## Background

People with a weak hand after a stroke need it closed and opened many times a day, in the clinic and at home. A seller of rehabilitation equipment wants a hand rehabilitation robotic glove, left hand, size XL, that moves the digits for them. It will take 30,000 sets a year and reopens the price every year.

## Goals

- Curl each finger from straight through at least 140 degrees, summed over its joints, and the thumb through 80 degrees; then open the hand again.
- At a full fist, leave at least 0.15 N m for each digit.
- Draw a finger straight against 0.2 N m of muscle tone.
- Let the user set a stroke time between 6 and 10 s.
- Let any digit rest while the others exercise.
- Leave the palm free enough to hold a 0.1 kg training ball.

## Constraints

- Hand: palm 80 to 100 mm wide, length 165 to 190 mm, finger girth 60 to 70 mm, wrist girth 180 to 210 mm.
- Mass: at most 0.3 kg on the hand and 0.8 kg for the set, without its mains adapter.
- Anything not worn stands on a bedside table within 170 x 130 x 75 mm, unplugged. The hand may be 1 m away from it.
- Supply: 12 V and at most 12 W running, from the buyer's 2 A adapter (plug 5.5 x 2.1 mm, centre positive). The buyer's mirror glove plugs in with a 3.5 mm mono plug.
- If power fails, every digit falls slack within 2 s.
- No electronic fault may load a finger joint with more than 0.6 N m.
- Duty: two sessions of 20 minutes a day for two years, in rooms of 10 to 35 C.
- Electrical safety to IEC 60601-1.
- Cost: at most 40 euros a set ex works, without adapter and mirror glove.

## Design

## What a weak hand asks of the drive

The ball is a small load: 0.02 kg a digit at about 0.1 m is 0.02 N m. The 0.15 N m at a full fist and the 0.2 N m of opening size the drive. I take the finger joint as 9.2 mm under the middle of the cloth on its back. In a 180 degree fist that back grows by π x 9.2 = 29 mm, so the cloth must stretch.

At 6 s a stroke, 40 minutes a day is 200 cycles, or 146,000 in two years.

## Moving joints that differ from hand to hand

| Option | Sized at the brief's limits | Result |
|---|---|---|
| Tendons | 0.15 N m at a 10 mm arm is 15 N; closing tendons run along the palm side, opening ones along the back | Ten lines, five of them where the ball lies; rejected |
| Rigid links | Hand length varies by 25 mm, so fixed pivots miss the joints | Needs adjustment at each joint; rejected |
| Bellows along the back | One air line a digit; the finger's own joints are the pivots | Chosen |

Pressure lengthens a bellows. The cloth and finger below cannot follow as far, so the digit curls. Suction stacks the folds and straightens it.

## Where the pump goes

The glove with its hose is estimated at 220 g. A 240 g pump on the wrist would make 460 g against 300 g allowed, so pump, valves and board go into a table unit. One air hose of about 1.2 m joins the two, and no wire runs to the hand.

The pump is 78 mm long without its rear bush. Upright it would break the 75 mm height limit, so it lies down. The unit is 62 mm high.

## Resting one digit within 12 W and 40 euros

Five solenoid valves of 1.8 W take 9 W; with the 7 W pump that is 16 W. They would also need five drivers and leads. The cost aim points the same way: all digits share one pressure, and each has a moulded stopcock with a quarter-turn handle.

A plain stopcock would trap the pressure and leave its digit curled, even without power. So the plug has a groove 2 mm wide and 1 mm deep. When the handle is turned across, it joins the digit's barb to a 1.5 mm hole into the plug's hollow end, and the digit falls slack. The groove opens at about 43 degrees and the supply closes at about 49, so no place of the handle traps air. The groove must lie on the digit's side: a dot on the handle points to the fingertip when the stopcock is open.

## Sizing the bellows

The folds are 18.5 mm outside and 11 mm at their roots, with a 0.35 mm wall. The effective diameter is (18.5 + 11)/2 - 0.7 = 14.05 mm, an area of 155 mm².

- Closing at 120 kPa: 155 x 0.12 = 18.6 N. The arm is 13 mm to the cloth, 1 mm to its middle and 9.2 mm to the joint, 23.2 mm in all, which gives 0.43 N m.
- Losses at a full fist: the cloth takes 14 N x 9.2 mm = 0.13 N m and the folds an estimated 0.10 N m. About 0.20 N m is left.
- Opening at -70 kPa: 10.9 N x 23.2 mm = 0.25 N m, before the folds' stiffness.

Five folds stack to 8.75 mm. A 7 mm clip beside them sets the 16 mm pitch. From the knuckle on, each long finger has five groups at 36 degrees each, the little finger four at 40 and the thumb four at 22.5.

## Leading the thrust into soft cloth

At 140 kPa, the most that the relief valve is to allow, a bellows pushes with 21.7 N, 13 mm above the cloth. That tips the root collar with 282 N mm. Over the 3.5 mm behind its front pegs this would be 81 N; the 14.5 mm heel brings it below 20 N, and carries two more pegs.

Every foot is held by a backer, a bar with two split pegs that snap through the cloth into the foot. One backer shape serves 45 places and one clip shape 28, which also serves the cost aim.

The cloth is single ply with zigzag seams, so it can stretch. The straps have woven faces, because they must hold the knuckles down. Beyond the wrist wrap, the palm is crossed by two straps of 13 mm, 9 mm between the fingers, and one of 30 mm. Knit stalls are 77 mm round inside, for 70 mm fingers.

## Closing, opening and letting go

One three-port solenoid valve connects the pump's outlet to the glove, another its inlet. A pressure sensor ends each stroke, and pulse width sets the pump's speed. A spring relief valve needs no controller. A normally open vent valve stays shut only while it has current. It is held at 60 percent pulse width to limit its heat.

Running power is 7 W for the pump, 1.8 W for one solenoid, 1 W for the vent valve and 0.5 W for the 5 V circuit: 10.3 W.

At full pulse width the pump takes 2 A from rest, which is the adapter's whole rating, and valves and board add 3.3 W / 12 V = 0.28 A. So the controller starts the pump at half width, which lets 1 A through the standing motor, 1.28 A in all, and raises it to the set width over half a second.

The pump gives 6 l/min into free air and none at 150 kPa, so about 6 x 10/150 = 0.4 l/min at 140. A relief valve that only began to open at 140 would let the pressure rise past it. This one opens at 130 kPa, give or take 5, above the working 120, and is bought to pass 1 l/min at 140.

## Pieces and processes at 30,000 sets

| Pieces | Material | Process | What it asks of the shape |
|---|---|---|---|
| Wrap, panel, gusset, digit backs | Neoprene foam with jersey or pile faces | Die cut, sewn | Flat blanks with 3 mm peg holes |
| Straps | Neoprene foam with woven faces | Die cut, sewn | Flat blanks |
| Stalls; hook patches; tag at the thumb's stopcock | Stretch knit; nylon hook tape; woven label | Cut flat; die cut; die cut | One piece each |
| Clips, collars, tip caps | ABS | Injection moulded | Draft along the bellows; slides for peg holes |
| Backers | Acetal | Injection moulded | Parted through both pegs |
| Stopcock bodies, plugs, keepers; hose connector | Acetal | Injection moulded | Slides for air passages |
| Stopcock liners | Silicone | Pressed | Keys on the parting |
| Wrist box, splitter, stoppers, unit shell, deck, port insert | ABS | Injection moulded | Drafted walls, cored screw holes |
| Top panel; pump pads | PC film; foam | Die cut | Flat |
| Board; key springs | FR4; spring steel | Etched; coiled | Plugs face outward |
| Bellows | TPU, 95 Shore A | Bought, blow moulded | One tube with closed end and nipple |
| Tubes and hoses | Silicone | Bought, cut | 4 mm bore |

Pump, valves, sensor, relief valve, filters, fittings, sockets, screws, feet, cable tie, O-ring and sewing thread are bought too.

## Air lines and leads

A splitter in the wrist box feeds five tubes of 6.5 mm outside. Hoses in the unit are 8 mm outside and bend at 14 mm radius. Seven leads plug into the board. They have slack, so the deck can be held 90 mm above the tub. Power, pump, mirror and sensor plugs cannot be interchanged; the three valve plugs can, but share one pin-out. Swapping the two solenoid valves' plugs would close the hand when it should open, so each valve lead still needs a plug that fits only its own socket.

## Assembly and service

1. Snap collar, clips and cap over each bellows from the side. Assemble the stopcocks.
2. Sew wrap, panel and digit backs; push the backers through while the palm side is open; then sew on stalls and straps.
3. Press the actuators onto the pegs. Fit tubes, stopcocks and wrist box; the dots on the open handles point to the fingertips.
4. Screw the valves into the tub and fit the sockets, tie the pump down, lay the hoses, plug in the leads and close the case with four screws from below.

The hose comes off the unit with a quarter turn. Four screws open the unit for service.

## Check against the brief

| Target | Verdict |
|---|---|
| Curl 140 degrees; thumb 80 | To be tested on a hand; laid out for 160 on the little finger, 180 on the others, thumb 90 |
| 0.15 N m at a fist | To be tested; 0.20 calculated |
| Open against 0.2 N m | To be tested, and likely missed at the knuckle: 0.25 before fold losses, which leaves 0.05 for them. The folds there are blown at a pitch of 3.2 mm, stretched to about 4.7 at a fist and squeezed to 1.75 when straight. If the stretch takes the estimated 0.10, the squeeze takes about as much, and 0.15 is left. So the folds must be made softer, or blown closer at a cost in closing torque. Stronger tone is overcome only in part |
| Stroke of 6 to 10 s | To be tested; estimated range 5 to 13 s |
| Rest any digit | Met, one stopcock each |
| Hold the ball | Met for load, 0.02 N m of the 0.20 calculated; grip through the knit to be tested |
| Hand and wrist sizes | To be tested, above all 60 mm fingers and 180 mm wrists. The 77 mm stall is 17 mm slack round a 60 mm finger, so it needs a narrower version or a means to take it in |
| 0.3 kg worn, 0.8 kg in all | Met by estimate: 0.22 and 0.70 kg |
| Table space | Met: 150 x 114 x 62 mm over its sockets, of 170 x 130 x 75 |
| 1 m reach | Met, hose about 1.2 m |
| 12 V, 12 W running | Running: met, 10.3 W. Start: to be tested, both the peak and whether the pump starts against pressure at half pulse width; 1.28 A calculated, against the adapter's 2 A |
| Adapter and mirror plugs | Met, matching sockets |
| Slack in 2 s | To be tested. Open digits: about 1 s estimated, through the vent valve's 1.5 mm orifice. A digit that is shut off is vented by its own stopcock: a fifth of the air through a hole of the same width, under 0.5 s estimated. The stopcock's seal is to be tested too |
| Fault torque 0.6 N m | To be tested: with the joint 9.2 mm deep it is 0.50 at 140 kPa and 0.54 at the pump's own 150 kPa limit, but at 150 kPa a joint more than 11.8 mm deep, as in a thick finger, would pass 0.6. So the relief valve opens at 130 kPa; that it holds 140 at the pump's full speed, yet stays shut at 120, is to be tested. To pass 0.6 at 140 kPa a joint must lie 600/21.7 - 14 = 13.6 mm deep, and a 70 mm finger's lies at about 70/2π + 1 = 12, which gives 0.56 |
| Two years' duty | To be tested. Estimated fold strain is 23 to 25 percent, and the little finger's groups turn furthest. Bellows and pump are not yet specified for a life: they must be bought for 146,000 cycles and 40 x 730/60 = 487 hours |
| Rooms of 10 to 35 C | To be tested, above all the heat of the vent valve at 35 C, and the torque at 10 C, where the TPU folds are stiffer |
| IEC 60601-1 | To be tested. Isolation from the mains rests on the buyer's adapter; the buyer must be asked whether it is certified to this standard |
| 40 euros | Not costed; shared pressure, hand stopcocks and the common clip and backer serve it. Parts, sewing and assembly must be priced before release |

There is no separate emergency button. The power key vents the open digits, and so does the hose once it is turned and pulled off the unit. A digit that is shut off has been vented by its stopcock.

design.py (build123d, millimetres) builds the pieces and their assembly, and ends with product, the parts list, where each made piece names the folder of its shop programs. Its other words: bodies: what moves as one, the first standing still; joins: how the copies of a body hold; joints: a tree, each at 0 in the pose drawn; holds_by: the pair that keeps a setting, or hand, or load; stops: copies that meet at the end of a range; cables: drawn only; order: each copy with the way it comes from, and how far; show: about six seconds of the product at work; stands: false if it is held, hung or bolted down; mounted: what a wall, door or bench holds; slings: cloth or cord fast to two bodies; limbs: a latch, tab or flap that bends as part of its piece; yearly: how many are made in a year; spec: the ratings, loads, sizes and flows of such a product; drives: what moves each axis; tools: tool points with their payload. Part 1 of 3:

FILE: design.py
"""Pneumatic hand rehabilitation glove, left hand, size XL, with its table unit."""

import functools
import math
from collections import namedtuple
from itertools import zip_longest

from build123d import *


# ---------------------------------------------------------------- sizes: actuators
# A digit's pieces are drawn with x across it, y toward its tip and z out of the cloth.
DRAFT, PIN_DRAFT = 1, 0.6
PITCH = 16  # clip to clip, along the bellows
AXIS_H = 13  # bellows axis above the cloth
FIXED_GROUPS = 2  # fold groups over the back of the hand, which holds them straight; the knuckle is the next one
BACK_BEND, BENT_GROUPS = 9, 3  # each of the three groups before a digit's last leans back so far when the folds are drawn in
FOLDS, FOLD_PITCH, CREST_R, ROOT_R = 5, 1.75, 0.6, 0.25  # stacked, as suction holds them
FOLD_D, FOLD_ROOT_D = 18.5, 11
FOLD_WALL, BLOWN_PITCH = 0.35, 3.2  # the folds are blown half open
NECK_D, NECK_WALL = 11.2, 0.7
BEAD_D, BEAD_L, BEAD_PLAY = 13.5, 2, 0.5  # one behind the collar and one in the cap, by which suction pulls
CLIP_W, CLIP_L, CLIP_H = 20, 7, 21.5
CLIP_FOOT_H, CLIP_WAIST, CLIP_CROWN, CLIP_MOUTH = 6.5, 17, 8, 9.8
CLIP_SEAT = NECK_D - 0.1
HEEL_W, HEEL_L, HEEL_PEGS, HEEL_RIB = 17.5, 14.5, 10.5, 2  # from the collar's middle, under its tube
CAP_W, CAP_H, CAP_L, CAP_WALL, CAP_SLOPE = 21, 23.5, 13, 1.8, 19  # its length counts from the pegs
CAP_GRIP, CAP_ROOF = 1.5, 3.5  # its C ends so far past the pegs, and its roof so far toward the open side
CAP_COVE = 1.5  # inside the hood, where it meets the C; the thrust passes through it
SOLE, FOOT_WINDOW = 2.2, (16.4, 3)  # the pegs' heads spring out above the sole of a foot
PEG_D, PEG_X, PEG_HOLE, PEG_SLIT = 3.3, 5.5, 3.4, 1.3
PEG_CATCH, PEG_HEAD, PEG_TIP, PEG_PLAY = 0.4, 2.2, 2.5, 0.15  # the play lets the heads spring out
BACKER = (17, 6, 0.9)
BACKER_GAP = 1.2  # to which the cloth is squeezed under a foot

# ---------------------------------------------------------------- sizes: air line
TUBE_D, TUBE_BORE = 6.5, 4
UNIT_TUBE_D, UNIT_TUBE_R = 8, 14  # the unit's hoses and their bends; they would kink at a radius of 8
BARB_D, BARB_RIDGE, BARB_TIP, BARB_BORE, BARB_L = 4.5, 4.9, 4.1, 2.2, 6.5  # for tube of 4 mm bore
COIL_OUT, COIL_STEP = 29, 11  # the supply hose lies so far from the unit, less for each lap
TUBE_SHORT = 0.5  # a tube ends so far from the root of its barb
BARREL_D, BARREL_TOP, BARREL_FOOT = 10.4, 5.2, -8  # heights from the line of the barbs
BARREL_BORE, BARREL_FLOOR, LUG_H = 7.6, -6.4, 2.2
PLUG_D, PLUG_WAY, PLUG_PLAY = 5.8, 2.2, 0.3
LINER_D, LINER_WALL, LINER_H, LINER_HOLE = 7.8, 1.15, 8, 2.6  # bore and plug squeeze its wall to 0.9
LINER_KEY = (8.6, 1.6)
KEEPER_D, KEEPER_T, KEEPER_BORE = 9.4, 1.5, 4.9
PLUG_NECK, PLUG_CATCH, PLUG_BARB_L = 4.8, 0.4, 1.6  # the plug's split end, which snaps through the keeper
PLUG_CORE, PLUG_SLIT, PLUG_SLIT_TOP = 2.4, 1.6, -4.8  # the slit ends under the liner
PLUG_GROOVE, PLUG_GROOVE_Z = (4.9, 2, 1), -1.45  # length, width, depth; height of its middle
PLUG_VENT, PLUG_VENT_Z = 1.5, -3  # the hole from the groove into the plug's hollow
HANDLE_MARK = 1.6  # a dot on the end that points to the fingertip when the stopcock is open
HANDLE_L, HANDLE_W, HANDLE_TOP, HANDLE_DIMPLE = 26, 3.6, 14, 6
VALVE_TURN, VALVE_H = 90, 12.7
TAG_D, TAG_AT, TAG_EAR, TAG_T, TAG_Z = 18, (-8, -3), 16, 0.5, 3.4
BOX_W, BOX_H, BOX_WALL = 80, 20, 1.8
BOX_REAR, BOX_NOSE, BOX_END_R = -22.5, 25, 52  # straight rear, bowed ends
BOX_PEAK, BOX_PEAK_R = 8.5, 25  # the front falls away at this angle to both sides of a rounded peak
BOX_CORNER, BOX_RIM, BOX_PLAY = 4, 2.4, 0.25
BOX_COVE, BOX_ROOT = BOX_WALL / 2, BOX_WALL / 4  # radii under the roof: at the wall, and at ribs and bosses
BOX_NIB = (1.6, 1.2, 8)  # a small rib on each end: across, along, high
BOX_TUBE_H, BOX_NOTCH = 12, 8.4
BOX_SCREW, BOX_BOSS_H, BOX_BOSS_D = (33.8, 2), 5.2, 7.4
BOX_BACKER_Y = (-4, 14)
BRANCH_PITCH = 17.5
BRANCH_X = [(k - 1.5) * BRANCH_PITCH for k in range(4)]
SPLITTER_D, SPLITTER_BORE, SPLITTER_L, SPLITTER_Y, SPLITTER_STEM = 8, 4.8, 63, -7, 4.5
STOPPER_L, STOPPER_HEAD = 3, 1.2
TUBE_CLAMP_D = 6.3
RIB = 1.2
SMALL_SCREW, SMALL_SCREW_L, CASE_SCREW, CASE_SCREW_L = 2.2, 6.5, 2.9, 9.5  # thread-forming
PILOT = 0.8  # of the screw's diameter

# ---------------------------------------------------------------- sizes: cloth
# Neoprene with a stretch jersey on both faces. On a hand the finger's joints are the hinges, and its back grows by 29 in a fist.
# The cloth between the clips' feet gives this, a good half of its length, at 14 N. It is single ply, and its seams are zigzag.
CLOTH = 2
KNIT = 1  # the stalls
PUNCH_D = 3
STRIP_W, KNUCKLE_W = 29, 24  # the back of a digit: over its stall, and between the webs
BUTT_AT, BACK_R = 5, 30  # a butt seam lies so far past a clip's pegs; the radius with which the cloth leans back
TIP_REACH, THUMB_REACH = 21.5, 17  # tip cap to the end of its cloth
STALL_W, STALL_DEEP, STALL_R = 21, 24, 10  # inside, down from the top of the cloth: 77 round, for a finger of 70
LITTLE_STALL, FINGER_STALL, THUMB_STALL = (TIP_REACH, 53), (TIP_REACH, 57), (THUMB_REACH, 50)  # and inside, from mouth to tip
STALL_CREASE = (1, 0.4)  # across the palm side, at the middle joint
SEAM_IN = 1.7  # the stitches go through the digit's back and the stall's turned-out edge, so far from the edge
RIDGE_X, RIDGE_FALL, RIDGE_R = 17, 2, 3  # the back of the hand falls away a little under the index finger
WRIST_X, WRIST_DEEP = (-40, 49), 49  # middle of the cloth at both sides and at the palm
ULNAR_R, RADIAL_R = 19, 12
ULNAR_BAND, RADIAL_BAND = 46, 24  # width of the wrap where it goes round
HOOK_GAP, HOOK_T = 0.15, 1  # the hooks sink into the pile
WIDE_STRAP_W, PALM_STRAP_W, PALM_STRAP_NECK = 30, 13, 9
HOOK_PATCH, SMALL_PATCH, PATCH_R = (17, 25), (9, 20), 3
STITCH, STITCH_PITCH = (2, 0.7, 0.3), 3  # length, width, height above the cloth
ZIGZAG_W = 1.8

# ---------------------------------------------------------------- sizes: table unit
UNIT_A, UNIT_B, UNIT_TOP = 75, 55, 62  # half axes of the oval, and its height
UNIT_WALL, UNIT_ROUND, RIM_ROUND, FOOT_H = 2.4, 11, 1.4, 3
FLOOR_Z = FOOT_H + UNIT_WALL
GATE_FLAT = 0.7  # on the rim of the deck
PANEL_T, PANEL_SINK, DECK_T, DECK_PLAY = 1, 0.3, 2, 0.3
DECK_Z = UNIT_TOP - PANEL_SINK - PANEL_T - DECK_T  # its underside
PILLAR_AT, PILLAR_TOP, PILLAR_D, PILLAR_WELL = (42, 34), 48, 10, 7
FOOT_AT = (34, 28)
VENT, VENT_X = (2.5, 16), (32, 38, 44)
PORT_Z, PORT_X, INSERT = 44, 9.5, (37, 14)
INSERT_WALL, INSERT_FACE, INSERT_PROUD, INSERT_FLANGE = 1.5, 2, 0.4, 2
# The hose connector is a quarter-turn bayonet that locks clockwise; depths count from the insert's face.
SHANK_D, SHANK_BORE, SHANK_L = 7.5, 7.7, 11.3
NOSE_D, NOSE_BORE, NOSE_L = 6.8, 7, 17
BAYONET, BAYONET_DEEP = (2.4, 2, 4.9), 9  # a lug's width, thickness and reach
BAYONET_PLAY, BAYONET_RIDGE, BAYONET_TURN = 0.35, 0.25, 90
PORT_BOSS_D = 12.6
O_RING, O_RING_GROOVE = (4.5, 1.5), (4.6, 2.1, 13.5)  # the groove's diameter, width and depth; the bore squeezes the ring by a fifth
GRIP_D, GRIP_L, GRIP_RIBS, GRIP_RIB, GRIP_CORE = 12.5, 11, 3, 2.8, 8.5
GRIP_BARB = (4.4, 5.1, 9)  # neck, both ridges, length
POWER_Z, POWER_THREAD, POWER_FLANGE = 32, 8, 10  # socket 5.5 x 2.1
PUMP_AT = (-11.5, 8, 26.5)  # where motor and head meet
MOTOR_D, MOTOR_L, HEAD_D, HEAD_L, PUMP_PORT_Z = 36, 50, 40, 28, 8
PAD_T, PAD_SQUEEZED, PAD_L, PAD_WRAP = 2, 1.4, 13, 350
PAD_X = (-50.5, -19)
CRADLE_X, TIE_X = (PAD_X[0], PAD_X[1] + 4.5), PAD_X[1] - 4  # the tie and the pump's centre of mass lie between the cradles
TIE, TIE_HEAD, TIE_SLOT = (4.8, 1.3), (7.9, 5.6, 8), (5.8, 2.4)
PUMP_STOP = (8, 8, 1)  # length, height, gap to the pump
PUMP_ROOM = 2  # under its head, which sinks as the tie squeezes the pads
DECK_RIB_H, DECK_RIB_X, LEDGE_TURNS = 2.5, 11.6, (0, 68, 112, 180, 248, 292)
TEE_ARM, LINK = 5, 14  # a link hose joins two barbs whose roots lie so far apart
MANIFOLD_AT, MANIFOLD_ARM, MANIFOLD_PITCH = (-33, -30.5, PUMP_AT[2] - PUMP_PORT_Z), 4, 19
SOLENOID_W, SOLENOID_HEAD, SOLENOID_COIL = 13, 8, 20
SOLENOID_HOLES, SOLENOID_TAB, TAB_W = [(5, 9.5), (17, 9.5)], 1, 5.2
ROOM_PORT, FILTER = (3, 3), (7, 8)  # diameter and length
VENT_VALVE, VENT_VALVE_HOLE, VENT_VALVE_TURN = (10, -10.5, 6.5), 8, 35  # diameter, bottom and top from its barb; its tab
SENSOR_BODY = (8, 6, 8)
RELIEF_BODY = (10, 12)
BOARD_X, BOARD_Y, BOARD_T, BOARD_R, BOARD_GAP = (-37, 37), (-33, 27), 1.6, 3, 8
BOARD_Z = DECK_Z - BOARD_GAP - BOARD_T
BOARD_HOLES, BOARD_HOLE_D = [(x, y) for x in (-33, 33) for y in (-13, 23)], 2.5
KEYS = [(x, -24) for x in (-24, 0, 24)]
KEY_SPRING_D, KEY_WIRE, KEY_FREE = 10, 0.4, 12
DISPLAY_AT, DISPLAY_WINDOW = (0, 6), (22, 18)
# The plugs on the board, as x, y and the way out
SOCKETS = {"power": (17.5, 20, 90), "pump": (-18.5, 20, 90), "close": (30, 6, 0), "sensor": (30, -4, 0),
           "open": (-30, 14, 180), "vent": (-30, 5.5, 180), "mirror": (-32, -3, 180)}
# Their wires, as distance apart and diameter: JST PH, and those of Molex Mini-SPOX and PicoBlade
PH_WIRES, OTHER_WIRES = (2, 1.3), {"power": (2.5, 1.3), "pump": (5, 1.3), "mirror": (1.25, 1)}

# ---------------------------------------------------------------- the hand's frames
# x toward the thumb, y from the cuff to the fingers, z out of the back of the hand.
GLOVE = Pos(0, 0, 148) * Rot(0, 9, 0) * Rot(90, 0, 0) * Pos(0, -10, 0)
BACK = Pos(0, 0, 0)
INDEX_SIDE = Pos(RIDGE_X, 0, 0) * Rot(0, RIDGE_FALL, 0) * Pos(-RIDGE_X, 0, 0)
PALM = Pos(0, 0, -WRIST_DEEP - CLOTH / 2) * Rot(0, 180, 0)
BOX = Pos(-12.3, 16.5, 0) * Rot(0, 0, 2.5)
UNIT = Pos(40, 25, 0)

# root: frame of the collar; groups: fold groups; sway: sideways turn at each of the first groups;
# curl: summed range from straight; valve: frame of its stopcock
Digit = namedtuple("Digit", "root groups sway curl valve")
DIGITS = {
    "little": Digit(Pos(-37.8, 81, 0) * Rot(0, 0, 9), 6, (6, 6, 6), 160, Pos(-36.4, 51, VALVE_H) * Rot(0, 0, -5)),
    "ring": Digit(Pos(-18, 91.5, 0) * Rot(0, 0, -2), 7, (5, 5, 5, 5), 180, Pos(-19, 56.5, VALVE_H) * Rot(0, 0, -4)),
    "middle": Digit(Pos(7, 101, 0) * Rot(0, 0, -8), 7, (4, 4), 180, Pos(-0.3, 59, VALVE_H) * Rot(0, 0, -10)),
    "index": Digit(INDEX_SIDE * Pos(27.3, 91.5, 0) * Rot(0, 0, -17), 7, (), 180, Pos(19.5, 60.5, VALVE_H) * Rot(0, 0, -14)),
    "thumb": Digit(Pos(48.5, 44, -24) * Rot(0, 0, -24.5) * Rot(0, 90, 0) * Rot(0, 0, -34), 6, (), 90,
                   Pos(57, 7, -3) * Rot(0, 0, 3) * Rot(-28, 0, 0) * Rot(0, 10, 0)),
}
FINGERS = ["little", "ring", "middle", "index"]
LONG_FINGERS = FINGERS[1:]
HALF_BEND = math.radians(BACK_BEND / 2)
HALF_STEP = PITCH / 2 / math.cos(HALF_BEND) + AXIS_H * math.tan(HALF_BEND)  # clip to hinge, along the cloth of a bent group
AHEAD = Pos(0, HALF_STEP, 0) * Rot(BACK_BEND, 0, 0) * Pos(0, HALF_STEP, 0)  # from one clip to the next


def point(frame, x=0, y=0, z=0):
    return (frame * Pos(x, y, z)).position


def way(frame, x=0, y=0, z=0):
    return (point(frame, x, y, z) - frame.position).normalized()


def lean(name, k):
    """How far the fold group behind station k leans back."""
    return BACK_BEND if 0 < DIGITS[name].groups - k <= BENT_GROUPS else 0


def half_step(name, k):
    return HALF_STEP if lean(name, k) else PITCH / 2


@functools.cache
def stations(name):
    """The frames of a digit's collar, clips and tip cap, on top of the cloth."""
    digit = DIGITS[name]
    frames = [digit.root]
    for k, sway in zip_longest(range(1, digit.groups + 1), digit.sway, fillvalue=0):
        half = Pos(0, half_step(name, k), 0)
        frames.append(frames[-1] * half * Rot(0, 0, sway) * Rot(lean(name, k), 0, 0) * half)
    return frames


def between(first, second):
    """The frame of the bellows section from one station to the next."""
    a, b = point(first, z=AXIS_H), point(second, z=AXIS_H)
    up = (way(first, z=1) + way(second, z=1)).normalized()
    across = (b - a).cross(up).normalized()
    return Plane((a + b) / 2, across, across.cross(b - a)).location


def turned(profile, axis=Axis.Z):
    """A solid of revolution about Z or Y from (radius, place along the axis) corners."""
    with BuildPart(mode=Mode.PRIVATE) as part:
        with BuildSketch(Plane.XZ if axis == Axis.Z else Plane.XY):
            with BuildLine():
                Polyline(*profile, close=True)
            make_face()
        revolve(axis=axis)
    return part.part


def drafted(face, height, z=0, angle=DRAFT):
    """A sketch raised from z (or hung from it, if height is negative), narrowing as it goes."""
    root = Plane.XY.offset(z)
    with BuildPart(mode=Mode.PRIVATE) as part:
        with BuildSketch(root) as sketch:
            add(face)
        extrude(sketch.sketch, amount=abs(height), dir=(0, 0, 1))
        draft([side for side in part.faces() if abs(side.normal_at().Z) < 0.5], root, angle)
    return part.part if height > 0 else part.part.mirror(root)


def drafted_both(face, front, rear, angle=DRAFT):
    """An upright sketch, drawn out along Y to both sides of its parting."""
    return [Plane.XZ * drafted(face, length, 0, angle) for length in (-front, rear)]


def post(d, z0, z1, angle=DRAFT):
    """A round boss or core pin, d across at z0 and narrowing toward z1."""
    return turned([(0, z0), (d / 2, z0), (d / 2 - abs(z1 - z0) * math.tan(math.radians(angle)), z1), (0, z1)])


def outline(corners):
    """A flat face from corners (x, y) or (x, y, radius)."""
    with BuildSketch(mode=Mode.PRIVATE) as sketch:
        with BuildLine():
            Polyline(*[c[:2] for c in corners], close=True)
        make_face()
        for x, y, radius in (c for c in corners if len(c) > 2):
            fillet(sketch.vertices().sort_by_distance((x, y, 0))[0], radius)
    return sketch.sketch


def mirrored(half):
    """The corners of a right half, followed by those of the left."""
    return [*half, *[(-x, *rest) for x, *rest in half[::-1] if x]]


def oblong(width, length, radius):
    return mirrored([(width / 2, -length / 2, radius), (width / 2, length / 2, radius)])


def barb(root, stem=0):
    """A hose barb along +Y, solid; its bore is cut with the passage that it leads to."""
    tip = root + BARB_L
    return turned([(0, root - stem), (BARB_D / 2, root - stem), (BARB_D / 2, tip - 3.2), (BARB_RIDGE / 2, tip - 3), (BARB_TIP / 2, tip),
                   (0, tip)], Axis.Y)


def snap_head(d, catch, z, length, tip):
    """The head of a split pin, from z on: each half of the pin is set out by the catch, and slopes to the tip."""
    with BuildPart(mode=Mode.PRIVATE) as part:
        for height, across in ((z, d), (z + length, tip - 2 * catch)):
            with BuildSketch(Plane.XY.offset(height)):
                SlotCenterToCenter(2 * catch, across)
        loft()
    return part.part


def pilot(screw, mouth, floor):
    """The cored hole in which a screw forms its thread."""
    return post(PILOT * screw, mouth, floor, PIN_DRAFT)


def barb_bore(inner, tip):
    """The passage through a barb along +Y, narrowing inward."""
    return Rot(-90, 0, 0) * post(BARB_BORE, tip, inner, PIN_DRAFT)


# ---------------------------------------------------------------- actuators
NECK_END = PITCH / 2 + 0.3  # in the middle of a clip, where it runs on into the next group's neck
REAR_BEAD, FRONT_BEAD = -(PITCH + CLIP_L) / 2 - BEAD_PLAY, PITCH / 2 + CAP_GRIP + BEAD_PLAY
NIPPLE = Pos(0, REAR_BEAD - BEAD_L, 0) * Rot(0, 0, 180)


def neck_end(side, bead, inside):
    """The corners from a neck out to the axis: an open end, or a hollow bead that begins at that place."""
    neck, rim, wall = NECK_D / 2 - inside * NECK_WALL, BEAD_D / 2 - inside * NECK_WALL, side * inside * NECK_WALL
    if bead is None:
        return [(neck, side * NECK_END), (0, side * NECK_END)]
    end = bead + side * BEAD_L - wall
    return [(neck, bead + wall), (rim, bead + wall), (rim - 0.5, end), (0, end)]


def bellows_body(rear, front, inside=False):
    """One fold group with its two necks as a solid: its skin, or the air in it."""
    wall = inside * FOLD_WALL
    crest, root, neck = FOLD_D / 2 - CREST_R, FOLD_ROOT_D / 2 + ROOT_R, NECK_D / 2 - inside * NECK_WALL
    shoulder = FOLDS * FOLD_PITCH / 2 - ROOT_R - wall
    with BuildPart(mode=Mode.PRIVATE) as part:
        with BuildSketch():
            with BuildLine():
                Polyline((root, shoulder), (neck, shoulder), *neck_end(1, front, inside), *neck_end(-1, rear, inside)[::-1],
                         (neck, -shoulder), (root, -shoulder))
                for fold in range(FOLDS):
                    y, top, foot = (fold - (FOLDS - 1) / 2) * FOLD_PITCH, CREST_R - wall, FOLD_PITCH / 2 - ROOT_R - wall
                    Line((root, y - foot), (crest, y - top))
                    ThreePointArc((crest, y - top), (crest + top, y), (crest, y + top))
                    Line((crest, y + top), (root, y + foot))
                    if fold < FOLDS - 1:
                        ThreePointArc((root, y + foot), (root - ROOT_R - wall, y + FOLD_PITCH / 2), (root, y + FOLD_PITCH - foot))
            make_face()
        revolve(axis=Axis.Y)
    return part.part


def bellows(rear=None, front=None):
    # A digit's bellows is one bought tube, blown in one length with its nipple and its closed end; it has no joint.
    # It is drawn group by group, so that it bends with the digit
    with BuildPart() as part:
        add(bellows_body(rear, front))
        add(bellows_body(rear, front, inside=True), mode=Mode.SUBTRACT)
    return part.part


def make_bellows():
    return bellows()


def make_bellows_inlet():
    with BuildPart() as part:
        add(bellows(rear=REAR_BEAD))
        with Locations(NIPPLE):
            add(barb(0))
            add(barb_bore(-BEAD_L / 2, BARB_L), mode=Mode.SUBTRACT)
    return part.part


def make_bellows_end():
    return bellows(front=FRONT_BEAD)


def clip_face():
    """A faceted C on a broad foot, open toward the thumb side."""
    foot, waist, crown, mouth = CLIP_W / 2, CLIP_WAIST / 2, CLIP_CROWN / 2, CLIP_MOUTH / 2
    with BuildSketch(mode=Mode.PRIVATE) as sketch:
        add(outline([(-foot, 0, 0.5), (foot, 0, 0.5), (foot, CLIP_FOOT_H, 1), (waist - 1, AXIS_H - mouth - 0.5, 1),
                     (crown - 1, AXIS_H - mouth), (0, AXIS_H - mouth),
                     (0, AXIS_H + mouth), (crown - 1, AXIS_H + mouth), (waist, AXIS_H + mouth + 0.3, 0.5), (crown, CLIP_H, 2),
                     (-crown, CLIP_H, 2),
                     (-waist, AXIS_H + crown, 2), (-waist, AXIS_H - 2, 2), (-foot, CLIP_FOOT_H, 2)]))
        with Locations((0, AXIS_H)):
            Circle(CLIP_SEAT / 2, mode=Mode.SUBTRACT)
    return sketch.sketch


def peg_hole():
    """A hole through a sole, from its underside, with a lead-in."""
    return turned([(0, 0), (PEG_HOLE / 2 + 0.4, 0), (PEG_HOLE / 2, 0.4), (PEG_HOLE / 2, SOLE), (0, SOLE)])


def foot_cores(*rows):
    return [Pos(x, y, 0) * peg_hole() for y in rows for x in (-PEG_X, PEG_X)]


WINDOW_FLOOR = SOLE - 0.05


def window_face():
    width, height = FOOT_WINDOW
    return outline(mirrored([(width / 2, WINDOW_FLOOR, 0.4), (width / 2, SOLE + height, 0.8)]))


def make_clip():
    # It snaps over the bellows' neck from the side and keeps the folds off the cloth
    with BuildPart() as part:
        add(drafted_both(clip_face(), CLIP_L / 2, CLIP_L / 2))
        add([*drafted_both(window_face(), CLIP_L / 2, CLIP_L / 2, -PIN_DRAFT), *foot_cores(0)], mode=Mode.SUBTRACT)
    return part.part


COLLAR_ROWS = (0, -HEEL_PEGS)


def make_root_collar():
    # A clip that takes the bellows' first neck; its heel and four pegs keep the thrust from tipping it
    with BuildPart() as part:
        add(drafted_both(clip_face(), CLIP_L / 2, CLIP_L / 2))
        add(drafted_both(window_face(), CLIP_L / 2, CLIP_L / 2, -PIN_DRAFT), mode=Mode.SUBTRACT)
        add(Plane.XZ * drafted(outline(mirrored([(HEEL_W / 2, 0, 0.4), (HEEL_W / 2, WINDOW_FLOOR, 0.4)])), HEEL_L, 0, PIN_DRAFT))
        for y, height, width in ((0, CLIP_FOOT_H, HEEL_RIB + 0.3), (HEEL_L, SOLE, HEEL_RIB)):
            with BuildSketch(Plane.XZ.offset(y)), Locations((0, SOLE / 2)):
                Rectangle(width, height - SOLE / 2, align=(Align.CENTER, Align.MIN))
        loft()
        add(foot_cores(*COLLAR_ROWS), mode=Mode.SUBTRACT)
    return part.part


def hood_face():
    radius, spring = CAP_W / 2, CAP_H - CAP_W / 2
    with BuildSketch(mode=Mode.PRIVATE) as sketch:
        with BuildLine():
            Polyline((-radius, spring), (-radius, 0), (radius, 0), (radius, spring))
            ThreePointArc((radius, spring), (0, spring + radius), (-radius, spring))
        make_face()
    return sketch.sketch


def hood_core():
    """The room for the bellows' end bead, behind the cap's sloping face; it is open toward the thumb side."""
    inner, top, slope = CAP_W / 2 - CAP_WALL, CAP_H + 1, math.radians(CAP_SLOPE)
    face = lambda z: (CAP_L - z * math.tan(slope) - CAP_WALL / math.cos(slope), z)
    cove = CAP_GRIP + CAP_COVE
    with BuildPart(mode=Mode.PRIVATE) as part:
        for y, less in ((0, cove), (cove, 0), (CAP_L, 0)):
            side, roof = inner - less, CAP_H - CAP_WALL - less
            with BuildSketch(Plane.XZ.offset(-y)):
                add(outline([(-side, 0), (CAP_W, 0), (CAP_W, top), (CAP_ROOF, top), (CAP_ROOF, roof), (-side, roof - 0.2, side - 0.5)]))
        loft(ruled=True)
        Box(2 * CAP_W, 2 * CAP_L, 2 * CLIP_FOOT_H)  # the cove ends above the foot's window
        add(Plane.YZ.offset(-inner) * drafted(outline([(CAP_GRIP, WINDOW_FLOOR), face(WINDOW_FLOOR), face(top), (CAP_GRIP, top)]),
                                              CAP_W + 1, 0, -PIN_DRAFT), mode=Mode.INTERSECT)
    return part.part


def make_tip_cap():
    # It snaps over the bellows' last neck, shields its end, and leads thrust and pull into the fingertip
    joint, seat = Plane.XZ.offset(-CAP_GRIP), CLIP_L / 2 + CAP_GRIP
    slope = Plane(Pos(0, CAP_L, 0) * Rot(CAP_SLOPE - 90, 0, 0))
    with BuildPart() as part:
        add(joint * drafted(hood_face(), -CAP_L))
        split(bisect_by=slope, keep=Keep.BOTTOM)
        fillet(part.faces().filter_by(slope).edges(), 0.6)
        add(joint * drafted(clip_face(), seat))
        add([joint * drafted(window_face(), seat, 0, -PIN_DRAFT), hood_core(), *foot_cores(0)], mode=Mode.SUBTRACT)
    return part.part


def make_backer():
    length, width, thick = BACKER
    catch = SOLE + PEG_PLAY
    with BuildPart(mode=Mode.PRIVATE) as peg:
        add(post(PEG_D, -BACKER_GAP, catch, 0))
        add(snap_head(PEG_D, PEG_CATCH, catch, PEG_HEAD, PEG_TIP))
        with Locations((0, 0, -BACKER_GAP)):
            Box(PEG_SLIT, width, BACKER_GAP + catch + PEG_HEAD, align=(Align.CENTER, Align.CENTER, Align.MIN), mode=Mode.SUBTRACT)
    with BuildPart() as part:
        with BuildSketch(Plane.XY.offset(-BACKER_GAP)):
            SlotOverall(length, width)
        extrude(amount=-thick)
        fillet(part.edges().group_by(Axis.Z)[0], thick / 2)
        with Locations((-PEG_X, 0), (PEG_X, 0)):
            add(peg.part)
    return part.part


# ---------------------------------------------------------------- stopcocks
VALVE_TIP = BARREL_D / 2 + BARB_L
HANDLE_Z = BARREL_TOP + LUG_H + PLUG_PLAY
PLUG_END = BARREL_FOOT - PLUG_PLAY
PLUG_CATCH_Z = PLUG_END - KEEPER_T - PLUG_PLAY / 2
PLUG_TIP = PLUG_CATCH_Z - PLUG_BARB_L
LUG_SWEEP = (180 - VALVE_TURN) / 2


def lugs(start, root, height, inner):
    """Two opposite lugs on the ring round the stopcock's bore; those of body and plug meet at open and at shut."""
    with BuildPart(mode=Mode.PRIVATE) as part:
        with BuildSketch(Plane.XZ.rotated((0, 0, start))):
            with Locations((inner / 2, min(root, root + height))):
                Rectangle((BARREL_D - inner) / 2 - 0.15, abs(height), align=Align.MIN)
        revolve(axis=Axis.Z, revolution_arc=LUG_SWEEP)
    return [Rot(0, 0, turn) * part.part for turn in (0, 180)]


def valve_bores():
    return [Rot(0, 0, turn) * barb_bore(BARREL_BORE / 2 - 1, VALVE_TIP) for turn in (0, 180)]


def keyed(d, top):
    """A round with the liner's two keys, from the liner's lower end up."""
    with BuildSketch(mode=Mode.PRIVATE) as sketch:
        Circle(d / 2 - LINER_H / 2 * math.tan(math.radians(PIN_DRAFT)))
        RectangleRounded(*LINER_KEY, 0.3)
    return drafted(sketch.sketch, top + LINER_H / 2, -LINER_H / 2, -PIN_DRAFT)


def liner_seat():
    """The bore, with the keyways on whose floors the liner stands; below them the liner has room to swell."""
    return keyed(BARREL_BORE, BARREL_TOP) + post(BARREL_BORE - 0.1, -LINER_H / 2, BARREL_FLOOR,
                                                 PIN_DRAFT) + post(PLUG_D + PLUG_PLAY, BARREL_FLOOR, BARREL_FOOT, 0)


def make_stopcock_body():
    with BuildPart() as part:
        add([post(BARREL_D, 0, BARREL_TOP), post(BARREL_D, 0, BARREL_FOOT)])
        with Locations(Rot(0, 0, 0), Rot(0, 0, 180)):
            add(barb(BARREL_D / 2, 1))
        add(lugs(90 - LUG_SWEEP / 2, BARREL_TOP, LUG_H, BARREL_BORE + PLUG_PLAY / 2))
        add([liner_seat(), *valve_bores()], mode=Mode.SUBTRACT)
    return part.part


def cross_way(d):
    return Rot(90, 0, 0) * post(d, -BARREL_D / 2, BARREL_D / 2, 0)


def liner_bore(height=LINER_H):
    return post(LINER_D - 2 * LINER_WALL, -height / 2, height / 2, 0)


def make_stopcock_liner():
    # Greased silicone: it seals round the plug and between the two barbs, and its friction keeps the handle where it is set
    with BuildPart() as part:
        add(keyed(LINER_D, LINER_H / 2))
        add([liner_bore(), cross_way(LINER_HOLE)], mode=Mode.SUBTRACT)
    return part.part


def plug_core():
    """The hollow in the plug's lower end, and the slit that makes two prongs of it."""
    slit = drafted(outline(oblong(PLUG_SLIT, PLUG_D + 2, 0.3)), PLUG_SLIT_TOP - PLUG_TIP, PLUG_TIP, PIN_DRAFT)
    return slit + post(PLUG_CORE, PLUG_TIP, -PLUG_WAY, PIN_DRAFT)


def vent_way():
    """The groove and the hole by which a shut stopcock lets its digit's air out; a quarter turn brings them to the front barb."""
    length, width, deep = PLUG_GROOVE
    side, rim = Rot(0, 90, 0), PLUG_D / 2 + 0.1
    return [side * Pos(-PLUG_GROOVE_Z, 0, 0) * drafted(outline(oblong(length, width, 0.4)), -deep - 0.1, rim, PIN_DRAFT),
            side * Pos(-PLUG_VENT_Z, 0, 0) * post(PLUG_VENT, rim, 0, PIN_DRAFT)]


def make_stopcock_plug():
    with BuildPart() as part:
        with BuildSketch(mode=Mode.PRIVATE) as handle:
            SlotOverall(HANDLE_L, HANDLE_W, rotation=90)
            Circle(BARREL_D / 2)
            fillet([v for v in handle.vertices() if 1 < abs(v.Y) < BARREL_D / 2], 3)
        add(drafted(handle.sketch, HANDLE_TOP - HANDLE_Z, HANDLE_Z))
        fillet(part.edges().group_by(Axis.Z)[-1], 0.6)
        add(post(PLUG_D + 2 * HANDLE_Z * math.tan(math.radians(PIN_DRAFT)), HANDLE_Z, PLUG_END, PIN_DRAFT))
        add([post(PLUG_NECK, PLUG_END, PLUG_CATCH_Z, 0), snap_head(PLUG_NECK, PLUG_CATCH, PLUG_CATCH_Z, -PLUG_BARB_L, PLUG_NECK - 0.2)])
        add([post(BARREL_BORE - PLUG_PLAY / 2, HANDLE_Z, BARREL_TOP), *lugs(90 + LUG_SWEEP / 2, HANDLE_Z, -LUG_H, PLUG_D)])  # the shoulder shuts the liner in
        add([post(HANDLE_DIMPLE, HANDLE_TOP, HANDLE_Z + 2), post(HANDLE_DIMPLE / 2, HANDLE_Z + 2, PLUG_WAY)], mode=Mode.SUBTRACT)
        add([plug_core(), cross_way(PLUG_WAY), *vent_way()], mode=Mode.SUBTRACT)
        add(Pos(0, HANDLE_L / 2 - 3, 0) * post(HANDLE_MARK, HANDLE_TOP, HANDLE_TOP - 0.5), mode=Mode.SUBTRACT)
    return part.part


def make_stopcock_keeper():
    # It is pushed over the plug's split end with 30 N, lies behind two catches of 0.35, and keeps the plug in the body
    bore, rim = KEEPER_BORE / 2, KEEPER_D / 2
    with BuildPart() as part:
        add(turned([(bore + 0.25, 0), (rim, 0), (rim - 0.05, -KEEPER_T), (bore, -KEEPER_T), (bore, -0.25)]))
    return part.part


def tag_corners():
    """An egg: the disc, and the ear that goes over the stopcock's barrel."""
    (x, y), corners = TAG_AT, []
    start = math.degrees(math.atan2(y, x))
    for k in range(8):
        turn = math.radians(start + 45 * k + 22.5)
        (cx, cy), radius = ((x, y), TAG_D / 2) if k in (0, 1, 6, 7) else ((0, 0), TAG_EAR / 2)
        reach = radius / math.cos(math.radians(22.5))
        corners.append((cx + reach * math.cos(turn), cy + reach * math.sin(turn), radius - 1.5))
    return corners


TAG_HOLE = BARREL_D - 0.7  # the woven label is stretched over the barrel


def make_tag():
    with BuildPart() as part:
        with BuildSketch():
            add(outline(tag_corners()))
            Circle(TAG_HOLE / 2, mode=Mode.SUBTRACT)
        extrude(amount=TAG_T)
    return part.part


# ---------------------------------------------------------------- wrist box
SPLITTER = Pos(0, SPLITTER_Y, BOX_TUBE_H)
PORTS = [*[Pos(x, 0, 0) for x in BRANCH_X], *[Pos(x, 0, 0) * Rot(0, 0, 180) for x in (BRANCH_X[-1], BRANCH_X[0])]]  # four fingers, thumb, supply
BOX_SCREWS = [(side * BOX_SCREW[0], BOX_SCREW[1]) for side in (-1, 1)]
BOX_PEGS = [(x, y) for y in BOX_BACKER_Y for x in (-PEG_X, PEG_X)]


def box_face(inset=0):
    with BuildSketch(mode=Mode.PRIVATE) as sketch:
        peak, fall = math.radians(BOX_PEAK), BOX_W * math.tan(math.radians(BOX_PEAK))
        nose = BOX_NOSE - inset / math.cos(peak)
        add(outline(mirrored([(BOX_W, BOX_REAR + inset), (BOX_W, nose - fall), (0, nose, BOX_PEAK_R - inset)])))
        for side in (-1, 1):
            with Locations(Pos(side * (BOX_W / 2 - BOX_END_R), -1) * Rot(0, 0, -90)):
                Circle(BOX_END_R - inset, mode=Mode.INTERSECT)
        fillet([corner for corner in sketch.vertices() if abs(corner.X) > BOX_W / 4], BOX_CORNER - inset)
    return sketch.sketch


def box_notches(play=0):
    """The six slots in the cover's wall; the base closes them under the tubes."""
    radius, flare = BOX_NOTCH / 2 - play, BOX_TUBE_H * math.tan(math.radians(3))
    with BuildPart(mode=Mode.PRIVATE) as part:
        with BuildSketch(Plane.XZ.offset(10 - BOX_NOSE)):
            Polygon((-radius - flare, 0), (radius + flare, 0), (radius, BOX_TUBE_H), (-radius, BOX_TUBE_H), align=None)
            with Locations((0, BOX_TUBE_H)):
                Circle(radius)
        extrude(amount=-14)
    return [port * part.part for port in PORTS]


def box_room():
    with BuildPart(mode=Mode.PRIVATE) as part:
        add(drafted(box_face(BOX_WALL), BOX_H - BOX_WALL - 0.4))
        fillet(part.edges().group_by(Axis.Z)[-1], BOX_COVE)
    return part.part


def splitter_seat():
    return SPLITTER * Rot(0, 90, 0) * post(SPLITTER_D + BOX_PLAY, -SPLITTER_L / 2, SPLITTER_L / 2, 0)


def cradle_ribs(z, height):
    """Two ribs that hold the splitter, and two that clamp the supply hose and the thumb's tube behind their barbs' ridges."""
    rib = drafted(outline(oblong(RIB + 0.2, SPLITTER_D + 4, 0.4)), height, z, PIN_DRAFT)
    jaw = Rot(0, 0, 90) * rib - Pos(0, 0, BOX_TUBE_H) * Rot(90, 0, 0) * post(TUBE_CLAMP_D, -2, 2, 0)
    return [*[Pos(x, SPLITTER_Y, 0) * rib - splitter_seat() for x in (-BRANCH_PITCH, BRANCH_PITCH)],
            *[Pos(x, SPLITTER_Y - SPLITTER_STEM - 2, 0) * jaw for x in (BRANCH_X[0], BRANCH_X[-1])]]


def make_box_cover():
    roof = BOX_H - BOX_WALL - 0.4
    with BuildPart() as part:
        add(drafted(box_face(), BOX_H))
        fillet(part.edges().group_by(Axis.Z)[-1], 1.4)
        with BuildSketch(Plane.XY.offset(BOX_H)):
            add(box_face(BOX_RIM))
        extrude(amount=-0.4, mode=Mode.SUBTRACT)  # the gloss field inside its rim
        with Locations((-BOX_W / 2, -1), (BOX_W / 2, -1)):
            add(drafted(outline(oblong(*BOX_NIB[:2], 0.4)), BOX_NIB[2]))
        add([box_room(), *box_notches()], mode=Mode.SUBTRACT)
        add(cradle_ribs(roof, BOX_TUBE_H + 0.3 - roof))
        with Locations(*BOX_SCREWS):
            add(post(2.2 * SMALL_SCREW, roof, BOX_BOSS_H, PIN_DRAFT))
            add(pilot(SMALL_SCREW, BOX_BOSS_H, roof + 0.3), mode=Mode.SUBTRACT)
        ceiling = part.faces().filter_by(Plane.XY).sort_by_distance((0, 0, roof))[0]
        fillet(ceiling.inner_wires().edges(), BOX_ROOT)
    return part.part


BOX_SCREW_Z = BOX_BOSS_H - BOX_WALL


def box_base_cores():
    """The peg holes and the sunk screw holes, from the underside."""
    screw = [post(BOX_BOSS_D - 2.5, 0, BOX_SCREW_Z), post(SMALL_SCREW + 0.4, BOX_SCREW_Z, BOX_BOSS_H, 0)]
    return [*foot_cores(*BOX_BACKER_Y), *[Pos(*spot) * step for spot in BOX_SCREWS for step in screw]]


def make_box_base():
    # Pegged to the wrap; it cradles the splitter and takes the two screws
    with BuildPart() as part:
        # upstands that close the cover's slots
        add(drafted(box_face(), BOX_TUBE_H - 1))
        add(drafted(box_face(BOX_WALL), SOLE - BOX_TUBE_H, BOX_TUBE_H), mode=Mode.SUBTRACT)
        add(Compound(box_notches(BOX_PLAY)), mode=Mode.INTERSECT)
        with Locations(*[Pos(0, 0, BOX_TUBE_H) * port * Rot(-90, 0, 0) for port in PORTS]):
            add(post(BOX_NOTCH + 0.6, 0, BOX_NOSE + 5, 0), mode=Mode.SUBTRACT)
        with BuildSketch():
            add(box_face(BOX_WALL + BOX_PLAY))
        extrude(amount=SOLE)
        add(cradle_ribs(SOLE, BOX_TUBE_H - 0.3 - SOLE))
        with Locations(*BOX_SCREWS):
            add(post(BOX_BOSS_D, SOLE, BOX_BOSS_H))
        add(box_base_cores(), mode=Mode.SUBTRACT)
    return part.part


def splitter_bores():
    """The two halves of the cross passage, then the six branches."""
    ends = [Rot(0, turn, 0) * post(SPLITTER_BORE, SPLITTER_L / 2, 0, PIN_DRAFT) for turn in (90, -90)]
    return [*ends, *[port * barb_bore(0, SPLITTER_STEM + BARB_L) for port in PORTS]]


def make_splitter():
    # One inlet and five outlets on a cross passage
    with BuildPart() as part:
        Cylinder(SPLITTER_D / 2, SPLITTER_L, rotation=(0, 90, 0))
        with Locations(*PORTS):
            add(barb(SPLITTER_STEM, SPLITTER_STEM - 1))
        add(splitter_bores(), mode=Mode.SUBTRACT)
    return part.part


def make_splitter_stopper():
    with BuildPart() as part:
        add([post(SPLITTER_D, 0, STOPPER_HEAD, 0), post(SPLITTER_BORE - 0.15, 0, -STOPPER_L, PIN_DRAFT)])
        chamfer(part.edges().group_by(Axis.Z)[0], 0.3)
        add(post(SPLITTER_BORE - 2.6, -STOPPER_L, 0, 0), mode=Mode.SUBTRACT)
    return part.part


# ---------------------------------------------------------------- tubes
def tube_path(start, end, through, d):
    """From the root of one barb to the root of another; each frame's +Y points out of its barb.

    A free tube curves through its spots; a hose in the unit runs straight between them, and rounds each with one radius.
    """
    first, a, b, last = point(start, y=TUBE_SHORT), point(start, y=BARB_L), point(end, y=BARB_L), point(end, y=TUBE_SHORT)
    if not through and (b - a).cross(way(start, y=1)).length < 1e-3:
        return Wire([Edge.make_line(first, last)])
    if d == UNIT_TUBE_D:
        return Wire(FilletPolyline(first, *through, last, radius=UNIT_TUBE_R, mode=Mode.PRIVATE).edges())
    bend = Edge.make_spline([a, *map(Vector, through), b], [way(start, y=1), way(end, y=-1)], scale=False)
    return Wire([Edge.make_line(first, a), bend, Edge.make_line(b, last)])


def hose(start, end, through, d):
    """Tube of 4 mm bore, cut to length and laid along its way; its origin is the first barb's root."""
    home = start.inverse()
    path = tube_path(Pos(), home * end, [point(home, *p) for p in through], d)
    with BuildPart() as part:
        for stretch in path.edges():
            with BuildSketch(Plane(stretch @ 0, z_dir=stretch % 0)):
                Circle(d / 2)
                Circle(TUBE_BORE / 2, mode=Mode.SUBTRACT)
            sweep(path=stretch)
    return part.part


# ---------------------------------------------------------------- cloth
Fold = namedtuple("Fold", "line allowance angle radius span before after")


class Drape:
    """Flat cloth led over a row of planes, with a radius at each turn.

    All frames lie in the middle of the cloth, with z to its outside. Each arm is a list of (frame, inner radius, span) that leads
    away from the base; a negative radius turns the cloth outward, and span is two flat corners between which the fold runs.
    """

    def __init__(self, base, *arms):
        self.place, self.folds = base, []
        for arm in arms:
            frame = Pos()
            for target, radius, span in arm:
                target = frame.inverse() * base.inverse() * target
                normal, side = way(target, z=1), math.copysign(1, radius)
                onward = Vector(normal.X, normal.Y).normalized() * side
                angle = -side * math.acos(normal.Z)
                middle = abs(radius) + CLOTH / 2
                tangent, allowance = middle * math.tan(abs(angle) / 2), middle * abs(angle)
                line = Plane(onward * (normal.dot(target.position) / normal.dot(onward) - tangent), onward, (0, 0, 1)).location
                after = frame * line * Pos(tangent, 0, 0) * Rot(0, -math.degrees(angle), 0) * Pos(tangent - allowance, 0, 0) * line.inverse()
                self.folds.append(Fold(line, allowance, math.degrees(angle), abs(radius), sorted(point(line.inverse(), *p).Y for p in span),
                                       frame, after))
                frame = after

    def flat(self, spot, fold=None):
        """Where a spot of the hand lies in the flat, on the base or on the face after that fold."""
        frame = self.place * (Pos() if fold is None else self.folds[fold].after)
        return tuple(point(frame.inverse(), *spot))[:2]

    def rolled(self, fold, face):
        """The part of the cloth that lies in one fold."""
        face = fold.line.inverse() * face
        box, sections = face.bounding_box(), []
        steps, arm = 2 + int(abs(fold.angle) / 8), math.copysign(fold.radius + CLOTH / 2, fold.angle)
        for k in range(steps + 1):
            x = fold.allowance * k / steps
            cut = min(max(x, 1e-5), fold.allowance - 1e-5)
            reach = Compound(face.intersect(Edge.make_line((cut, box.min.Y - 1), (cut, box.max.Y + 1)))).bounding_box()
            frame = fold.before * fold.line * Pos(0, 0, arm) * Rot(0, -fold.angle * k / steps, 0) * Pos(0, 0, -arm)
            ends = ((reach.min.Y, -1), (reach.max.Y, -1), (reach.max.Y, 1), (reach.min.Y, 1))
            sections.append(Wire.make_polygon([point(frame, 0, y, side * CLOTH / 2) for y, side in ends]))
        return Solid.make_loft(sections)

    def cloth(self, corners, holes=()):
        """The cut piece with its peg holes, as it lies on the hand."""
        with BuildSketch() as blank:
            add(outline(corners))
            if holes:
                with Locations(*holes):
                    Circle(PUNCH_D / 2, mode=Mode.SUBTRACT)
        zones = [fold.line * Pos(0, fold.span[0]) * Rectangle(fold.allowance, fold.span[1] - fold.span[0], align=Align.MIN)
                 for fold in self.folds]
        solids, probes = [], []
        for fold, zone in zip(self.folds, zones):
            face = (blank.sketch & zone).face()
            solids.append(self.rolled(fold, face))
            far = max((fold.line.inverse() * face).edges(), key=lambda edge: edge.center().X).center()
            probes.append((point(fold.line, far.X + 0.02, far.Y), fold.after))
        for face in (blank.sketch - zones).faces():
            frame = next((after for probe, after in probes if face.is_inside(probe)), Pos())
            solids.append(frame * Pos(0, 0, -CLOTH / 2) * Solid.extrude(face, (0, 0, CLOTH)))
        with BuildPart() as part:
            add(solids[0].fuse(*solids[1:], tol=1e-3))
        return part.part


Pattern = namedtuple("Pattern", "drape corners holes", defaults=[()])
INWARD = Pos(0, 0, -CLOTH / 2)
ON_PILE = Pos(0, 0, HOOK_GAP + CLOTH / 2)
RIDGE = (INDEX_SIDE * INWARD, RIDGE_R, [(RIDGE_X, -5), (RIDGE_X, 170)])
TONGUE = [(-6, ULNAR_BAND, 15), (16, RADIAL_BAND, 15), (36, RADIAL_BAND, 11), (36, 0, 11)]  # the end of the wrap's outer flap

# Wrap and back panel are flat-locked edge to edge, midway between each collar and its first clip; in the flat
SEAM = [(-49.5, 86.5), (-33, 90), (-26, 99.5), (-10, 99.5), (1, 110), (15, 108), (22, 101.5), (40, 96), (56, 98)]


def across(y0, y1):
    return [(0, y0), (0, y1)]


def peg_holes(drape, name, numbers):
    fold = 0 if name == "index" else None
    return [drape.flat(point(stations(name)[k], x, y), fold) for k in numbers for y in ((0,) if k else COLLAR_ROWS) for x in (-PEG_X, PEG_X)]


@functools.cache
def wrist_wrap():
    ulnar, radial = WRIST_X
    palm_in, palm_out = PALM * Pos(0, 0, -CLOTH - HOOK_GAP) * INWARD, PALM * INWARD
    drape = Drape(BACK * INWARD,
                  [RIDGE, (Pos(radial, 0, 0) * Rot(0, 90, 0), RADIAL_R, across(-5, RADIAL_BAND + 0.5)),
                   (palm_in, RADIAL_R, across(-5, 60))],
                  [(Pos(ulnar, 0, 0) * Rot(0, -90, 0), ULNAR_R, across(-5, ULNAR_BAND + 0.5)), (palm_out, ULNAR_R, across(-5, 60))])
    inner = lambda x, y, *radius: (*drape.flat((x, y, 0), 2), *radius)
    outer = lambda x, y, *radius: (*drape.flat((x, y, 0), 4), *radius)
    turn_in, turn_out = drape.folds[1].line.position.X, drape.folds[3].line.position.X
    corners = [inner(-16, 0, 8), inner(-16, ULNAR_BAND, 8), inner(22, ULNAR_BAND, 12), inner(33, RADIAL_BAND, 3),
               (turn_in - 2, RADIAL_BAND, 1.5), (turn_in - 2, RADIAL_BAND + 3.2, 1.5), (51, RADIAL_BAND + 3.2, 3), (54, 42, 8), (59, 58, 8),
               (62, 82, 8), *SEAM[::-1],
               (-46, 70, 10), (turn_out + 3, ULNAR_BAND + 6, 2), (turn_out + 3, ULNAR_BAND, 2),
               *[outer(*corner) for corner in TONGUE]]
    holes = [hole for name in FINGERS for hole in peg_holes(drape, name, [0])] + [drape.flat(point(BOX, *peg)) for peg in BOX_PEGS]
    return Pattern(drape, corners, holes)


BEHIND = AHEAD.inverse()
TAPER_END = HALF_STEP - 3
TAPER = (STRIP_W - KNUCKLE_W) / 2 / (TAPER_END + 2 * HALF_STEP - BUTT_AT)


def back_stations(name):
    """The clips under which the two lengths of a digit's back lie flat."""
    return DIGITS[name].groups - 3, DIGITS[name].groups - 1


@functools.cache
def back_panel():
    # It covers the knuckles, and ends in a web between each two fingers
    drape = Drape(BACK * INWARD, [RIDGE])

    def edge(name, side, along=0):
        """A spot on the edge of a finger's back, so far from its butt seam."""
        spot = point(stations(name)[back_stations(name)[0]] * BEHIND, side * (KNUCKLE_W / 2 + along * TAPER), BUTT_AT + along)
        return drape.flat(spot, 0 if spot.X > RIDGE_X else None)

    corners = [*SEAM, (54, 122, 12), edge("index", 1), edge("index", -1), edge("index", -1, 6), (26.5, 146, 3.5),
               edge("middle", 1), edge("middle", -1), (-7.5, 152, 6), edge("ring", 1, 10), edge("ring", 1), edge("ring", -1),
               (-39.5, 142.5, 4), edge("little", 1, 27), edge("little", 1), edge("little", -1),
               drape.flat(point(stations("little")[1], -KNUCKLE_W / 2))]
    return Pattern(drape, corners, [hole for name in FINGERS for hole in peg_holes(drape, name, range(1, back_stations(name)[0]))])


def leaning(*frames):
    """Cloth that lies flat under a clip, and leans back toward the clips in those frames."""
    return Drape(INWARD, *[[(frame * INWARD, -BACK_R, [(-STRIP_W, 0), (STRIP_W, 0)])] for frame in frames])


def finger_back():
    drape = leaning(BEHIND, AHEAD)
    step = drape.flat(AHEAD.position, 1)[1]
    return Pattern(drape, mirrored([(KNUCKLE_W / 2, BUTT_AT - step), (STRIP_W / 2, TAPER_END), (STRIP_W / 2, step + BUTT_AT)]),
                   [(x, y) for y in (0, step) for x in (-PEG_X, PEG_X)])


def tip_back(reach):
    drape = leaning(BEHIND)
    rear = drape.flat(point(BEHIND, y=BUTT_AT), 0)[1]
    return Pattern(drape, mirrored([(STRIP_W / 2, rear), (STRIP_W / 2, PITCH + reach, STRIP_W / 2 - 0.1)]),
                   [(x, y) for y in (0, PITCH) for x in (-PEG_X, PEG_X)])


@functools.cache
def thumb_gusset():
    root = DIGITS["thumb"].root
    end = point(root.inverse() * stations("thumb")[FIXED_GROUPS + 1] * BEHIND, y=BUTT_AT).Y
    drape = Drape(root * INWARD, [(INDEX_SIDE * Pos(0, 0, -CLOTH) * INWARD, 5, [(0, -60), (0, 90)])],
                  [(root * Pos(STRIP_W / 2 + 0.5, 0, 0) * Rot(0, 90, 0), 3, across(-20, 50))])
    under = lambda x, y, *radius: (*drape.flat(point(INDEX_SIDE, x, y), 0), *radius)
    corners = [(-8, -HEEL_L - 1), (10, -HEEL_L - 1), (26, -7, 4), (34, end, 4), (-STRIP_W / 2, end), under(48, 76, 3), under(30, 44, 3)]
    return Pattern(drape, corners, peg_holes(drape, "thumb", range(FIXED_GROUPS + 1)))


# The straps hold the knuckles' clips down on the hand. Their neoprene is faced with woven nylon, which doesn't stretch:
# 200 N a millimetre of width for each unit of strain, so a palm strap gives under 1 at the 10 N of full torque
WIDE_STRAP = INDEX_SIDE * Pos(42.5, 53, 0) * Rot(0, 0, -24)  # centre of the round end on the back
WIDE_STRAP_PALM = PALM * Pos(-21, 13, 0) * Rot(0, 0, 6)
PALM_STRAPS = [Pos(-7.3, 149, 0) * Rot(0, 0, 1.5), Pos(-39, 140.5, 0) * Rot(0, 0, 9.5)]
PALM_STRAP_L = 123  # web to the centre of its hook patch


@functools.cache
def wide_strap():
    # Sewn to the back panel's edge, it crosses the thumb's web at half its width, and hooks on the back and on the palm
    web = WIDE_STRAP * Pos(0, 61, 0) * Rot(0, 0, -22) * Rot(-115, 0, 0)
    drape = Drape(WIDE_STRAP * ON_PILE, [(web, 6, [(-60, 0), (60, 0)]), (PALM * ON_PILE, 9, [(-150, 0), (150, 0)])])
    half, neck = WIDE_STRAP_W / 2, WIDE_STRAP_W / 4
    first, second = drape.folds
    palm = lambda x, y, *radius: (*drape.flat(point(WIDE_STRAP_PALM, x, y), 1), *radius)

    def beyond(fold, x, past):
        """The spot at that x which lies so far past the start of a fold."""
        onward = way(fold.line, x=1)
        return x, (past + onward.dot(fold.line.position) - onward.X * x) / onward.Y

    corners = [(-half, -half, half - 0.1), (half, -half, half - 0.1), beyond(first, half, first.allowance + 1),
               beyond(second, 2 * neck, -2),
               palm(-neck, 63, 20), palm(-half, 39, 30), palm(-half, -half, half - 0.1), palm(half, -half, half - 0.1), palm(half, 41, 30),
               palm(neck, 65, 30),
               beyond(second, 0, -2), beyond(first, -half, first.allowance + 1)]
    return Pattern(drape, corners)


@functools.cache
def palm_strap():
    # Sewn under the panel from the knuckles to a web, it goes down between two fingers and across the palm to the wrap
    slope = Pos(0, 0, -27) * Rot(-166, 0, 0)
    span = [(-20, 0), (20, 0)]
    drape = Drape(Pos(0, 0, -CLOTH) * INWARD, [(Pos(0, 3, 0) * Rot(-90, 0, 0), 3, span), (slope, 6, span), (PALM * ON_PILE, 30, span)])
    root, end = PALM_STRAP_NECK / 2, drape.flat((0, -PALM_STRAP_L - SMALL_PATCH[1] / 2 - 4, 0), 2)[1]
    return Pattern(drape, mirrored([(root, -20), (root, 36), (PALM_STRAP_W / 2, 70), (PALM_STRAP_W / 2, end, PALM_STRAP_W / 2 - 0.1)]))


def draped(pattern):
    return pattern.drape.cloth(pattern.corners, pattern.holes)


def make_wrist_wrap():
    # It covers the back of the hand, goes round the wrist and hooks on itself. It is drawn at its widest, 235 round;
    # its tongue passes under the thumb, and draws it in to a wrist of 160
    return draped(wrist_wrap())


def make_back_panel():
    return draped(back_panel())


def make_thumb_gusset():
    return draped(thumb_gusset())


def make_finger_back():
    return draped(finger_back())


def make_fingertip_back():
    return draped(tip_back(TIP_REACH))


def make_thumb_tip_back():
    return draped(tip_back(THUMB_REACH))


def make_wide_strap():
    return draped(wide_strap())


def make_palm_strap():
    return draped(palm_strap())


def stall_rear(reach, length):
    """How far a stall reaches back past the bend in its digit's back."""
    return length - (HALF_STEP + PITCH + reach - (STRIP_W - STALL_W) / 2)


def stall_seat(reach, length):
    """The frame of the tip back, as seen from its stall, whose two ends lie level."""
    return Rot(math.degrees(stall_rear(reach, length) * math.sin(2 * HALF_BEND) / (length + (STRIP_W - STALL_W) / 2)), 0, 0)


def along_stall(half, reach, length, longer=0):
    """Half a section, led under a tip back from the stall's mouth and round the fingertip; mirrored to a whole."""
    seat, rear = stall_seat(reach, length), stall_rear(reach, length)
    tip, start = seat * Pos(0, PITCH + reach - STRIP_W / 2, 0), seat * BEHIND * Pos(0, HALF_STEP - rear - longer - CLOTH, 0)
    with BuildPart(mode=Mode.PRIVATE) as part:
        with BuildLine() as path:
            FilletPolyline(start.position, point(seat, y=-HALF_STEP), tip.position, radius=BACK_R)
        with BuildSketch(Plane(start * Rot(90, 0, 0))):
            add(outline(half))
        sweep(path=path.wire())
        with BuildSketch(Plane(tip * Rot(90, 0, 0))):
            add(outline(half))
        revolve(axis=Axis(tip.position, way(tip, z=1)), revolution_arc=90)
        split(bisect_by=Plane.XZ.offset(HALF_STEP + rear + longer), keep=Keep.BOTTOM)
        mirror(about=Plane.YZ)
    return part.part


def finger_side(cloth=0):
    """The side and the underside of the room for a finger, or with cloth of the stall round it."""
    return [(STALL_W / 2 + cloth, -STALL_DEEP - cloth, STALL_R + cloth), (0, -STALL_DEEP - cloth)]


def stall(reach, length):
    """One piece of stretch knit, cut flat and overlocked to the edge of the digit's back."""
    width, deep = STALL_CREASE
    with BuildPart() as part:
        add(along_stall([(STRIP_W / 2, -CLOTH), (STALL_W / 2, -CLOTH, KNIT), *finger_side(), *finger_side(KNIT)[::-1],
                         (STALL_W / 2 + KNIT, -CLOTH - KNIT), (STRIP_W / 2, -CLOTH - KNIT)], reach, length))
        with BuildSketch(Plane(stall_seat(reach, length) * Pos(0, -HALF_STEP, 0) * Rot(90 - BACK_BEND / 2, 0, 0))):
            with Locations((0, -STALL_DEEP)):
                Rectangle(STRIP_W, STALL_DEEP)
            add(outline(mirrored([(STALL_W / 2 + KNIT - deep, 0), finger_side(KNIT - deep)[0]])), mode=Mode.SUBTRACT)
        extrude(amount=width / 2, both=True, mode=Mode.SUBTRACT)
    return part.part


def make_finger_stall():
    return stall(*FINGER_STALL)


def make_little_stall():
    return stall(*LITTLE_STALL)


def make_thumb_stall():
    return stall(*THUMB_STALL)


def patch(size):
    with BuildPart() as part:
        with BuildSketch():
            add(outline(oblong(*size, PATCH_R)))
        extrude(amount=HOOK_T)
    return part.part


def make_hook_patch():
    return patch(HOOK_PATCH)


def make_small_hook_patch():
    return patch(SMALL_PATCH)
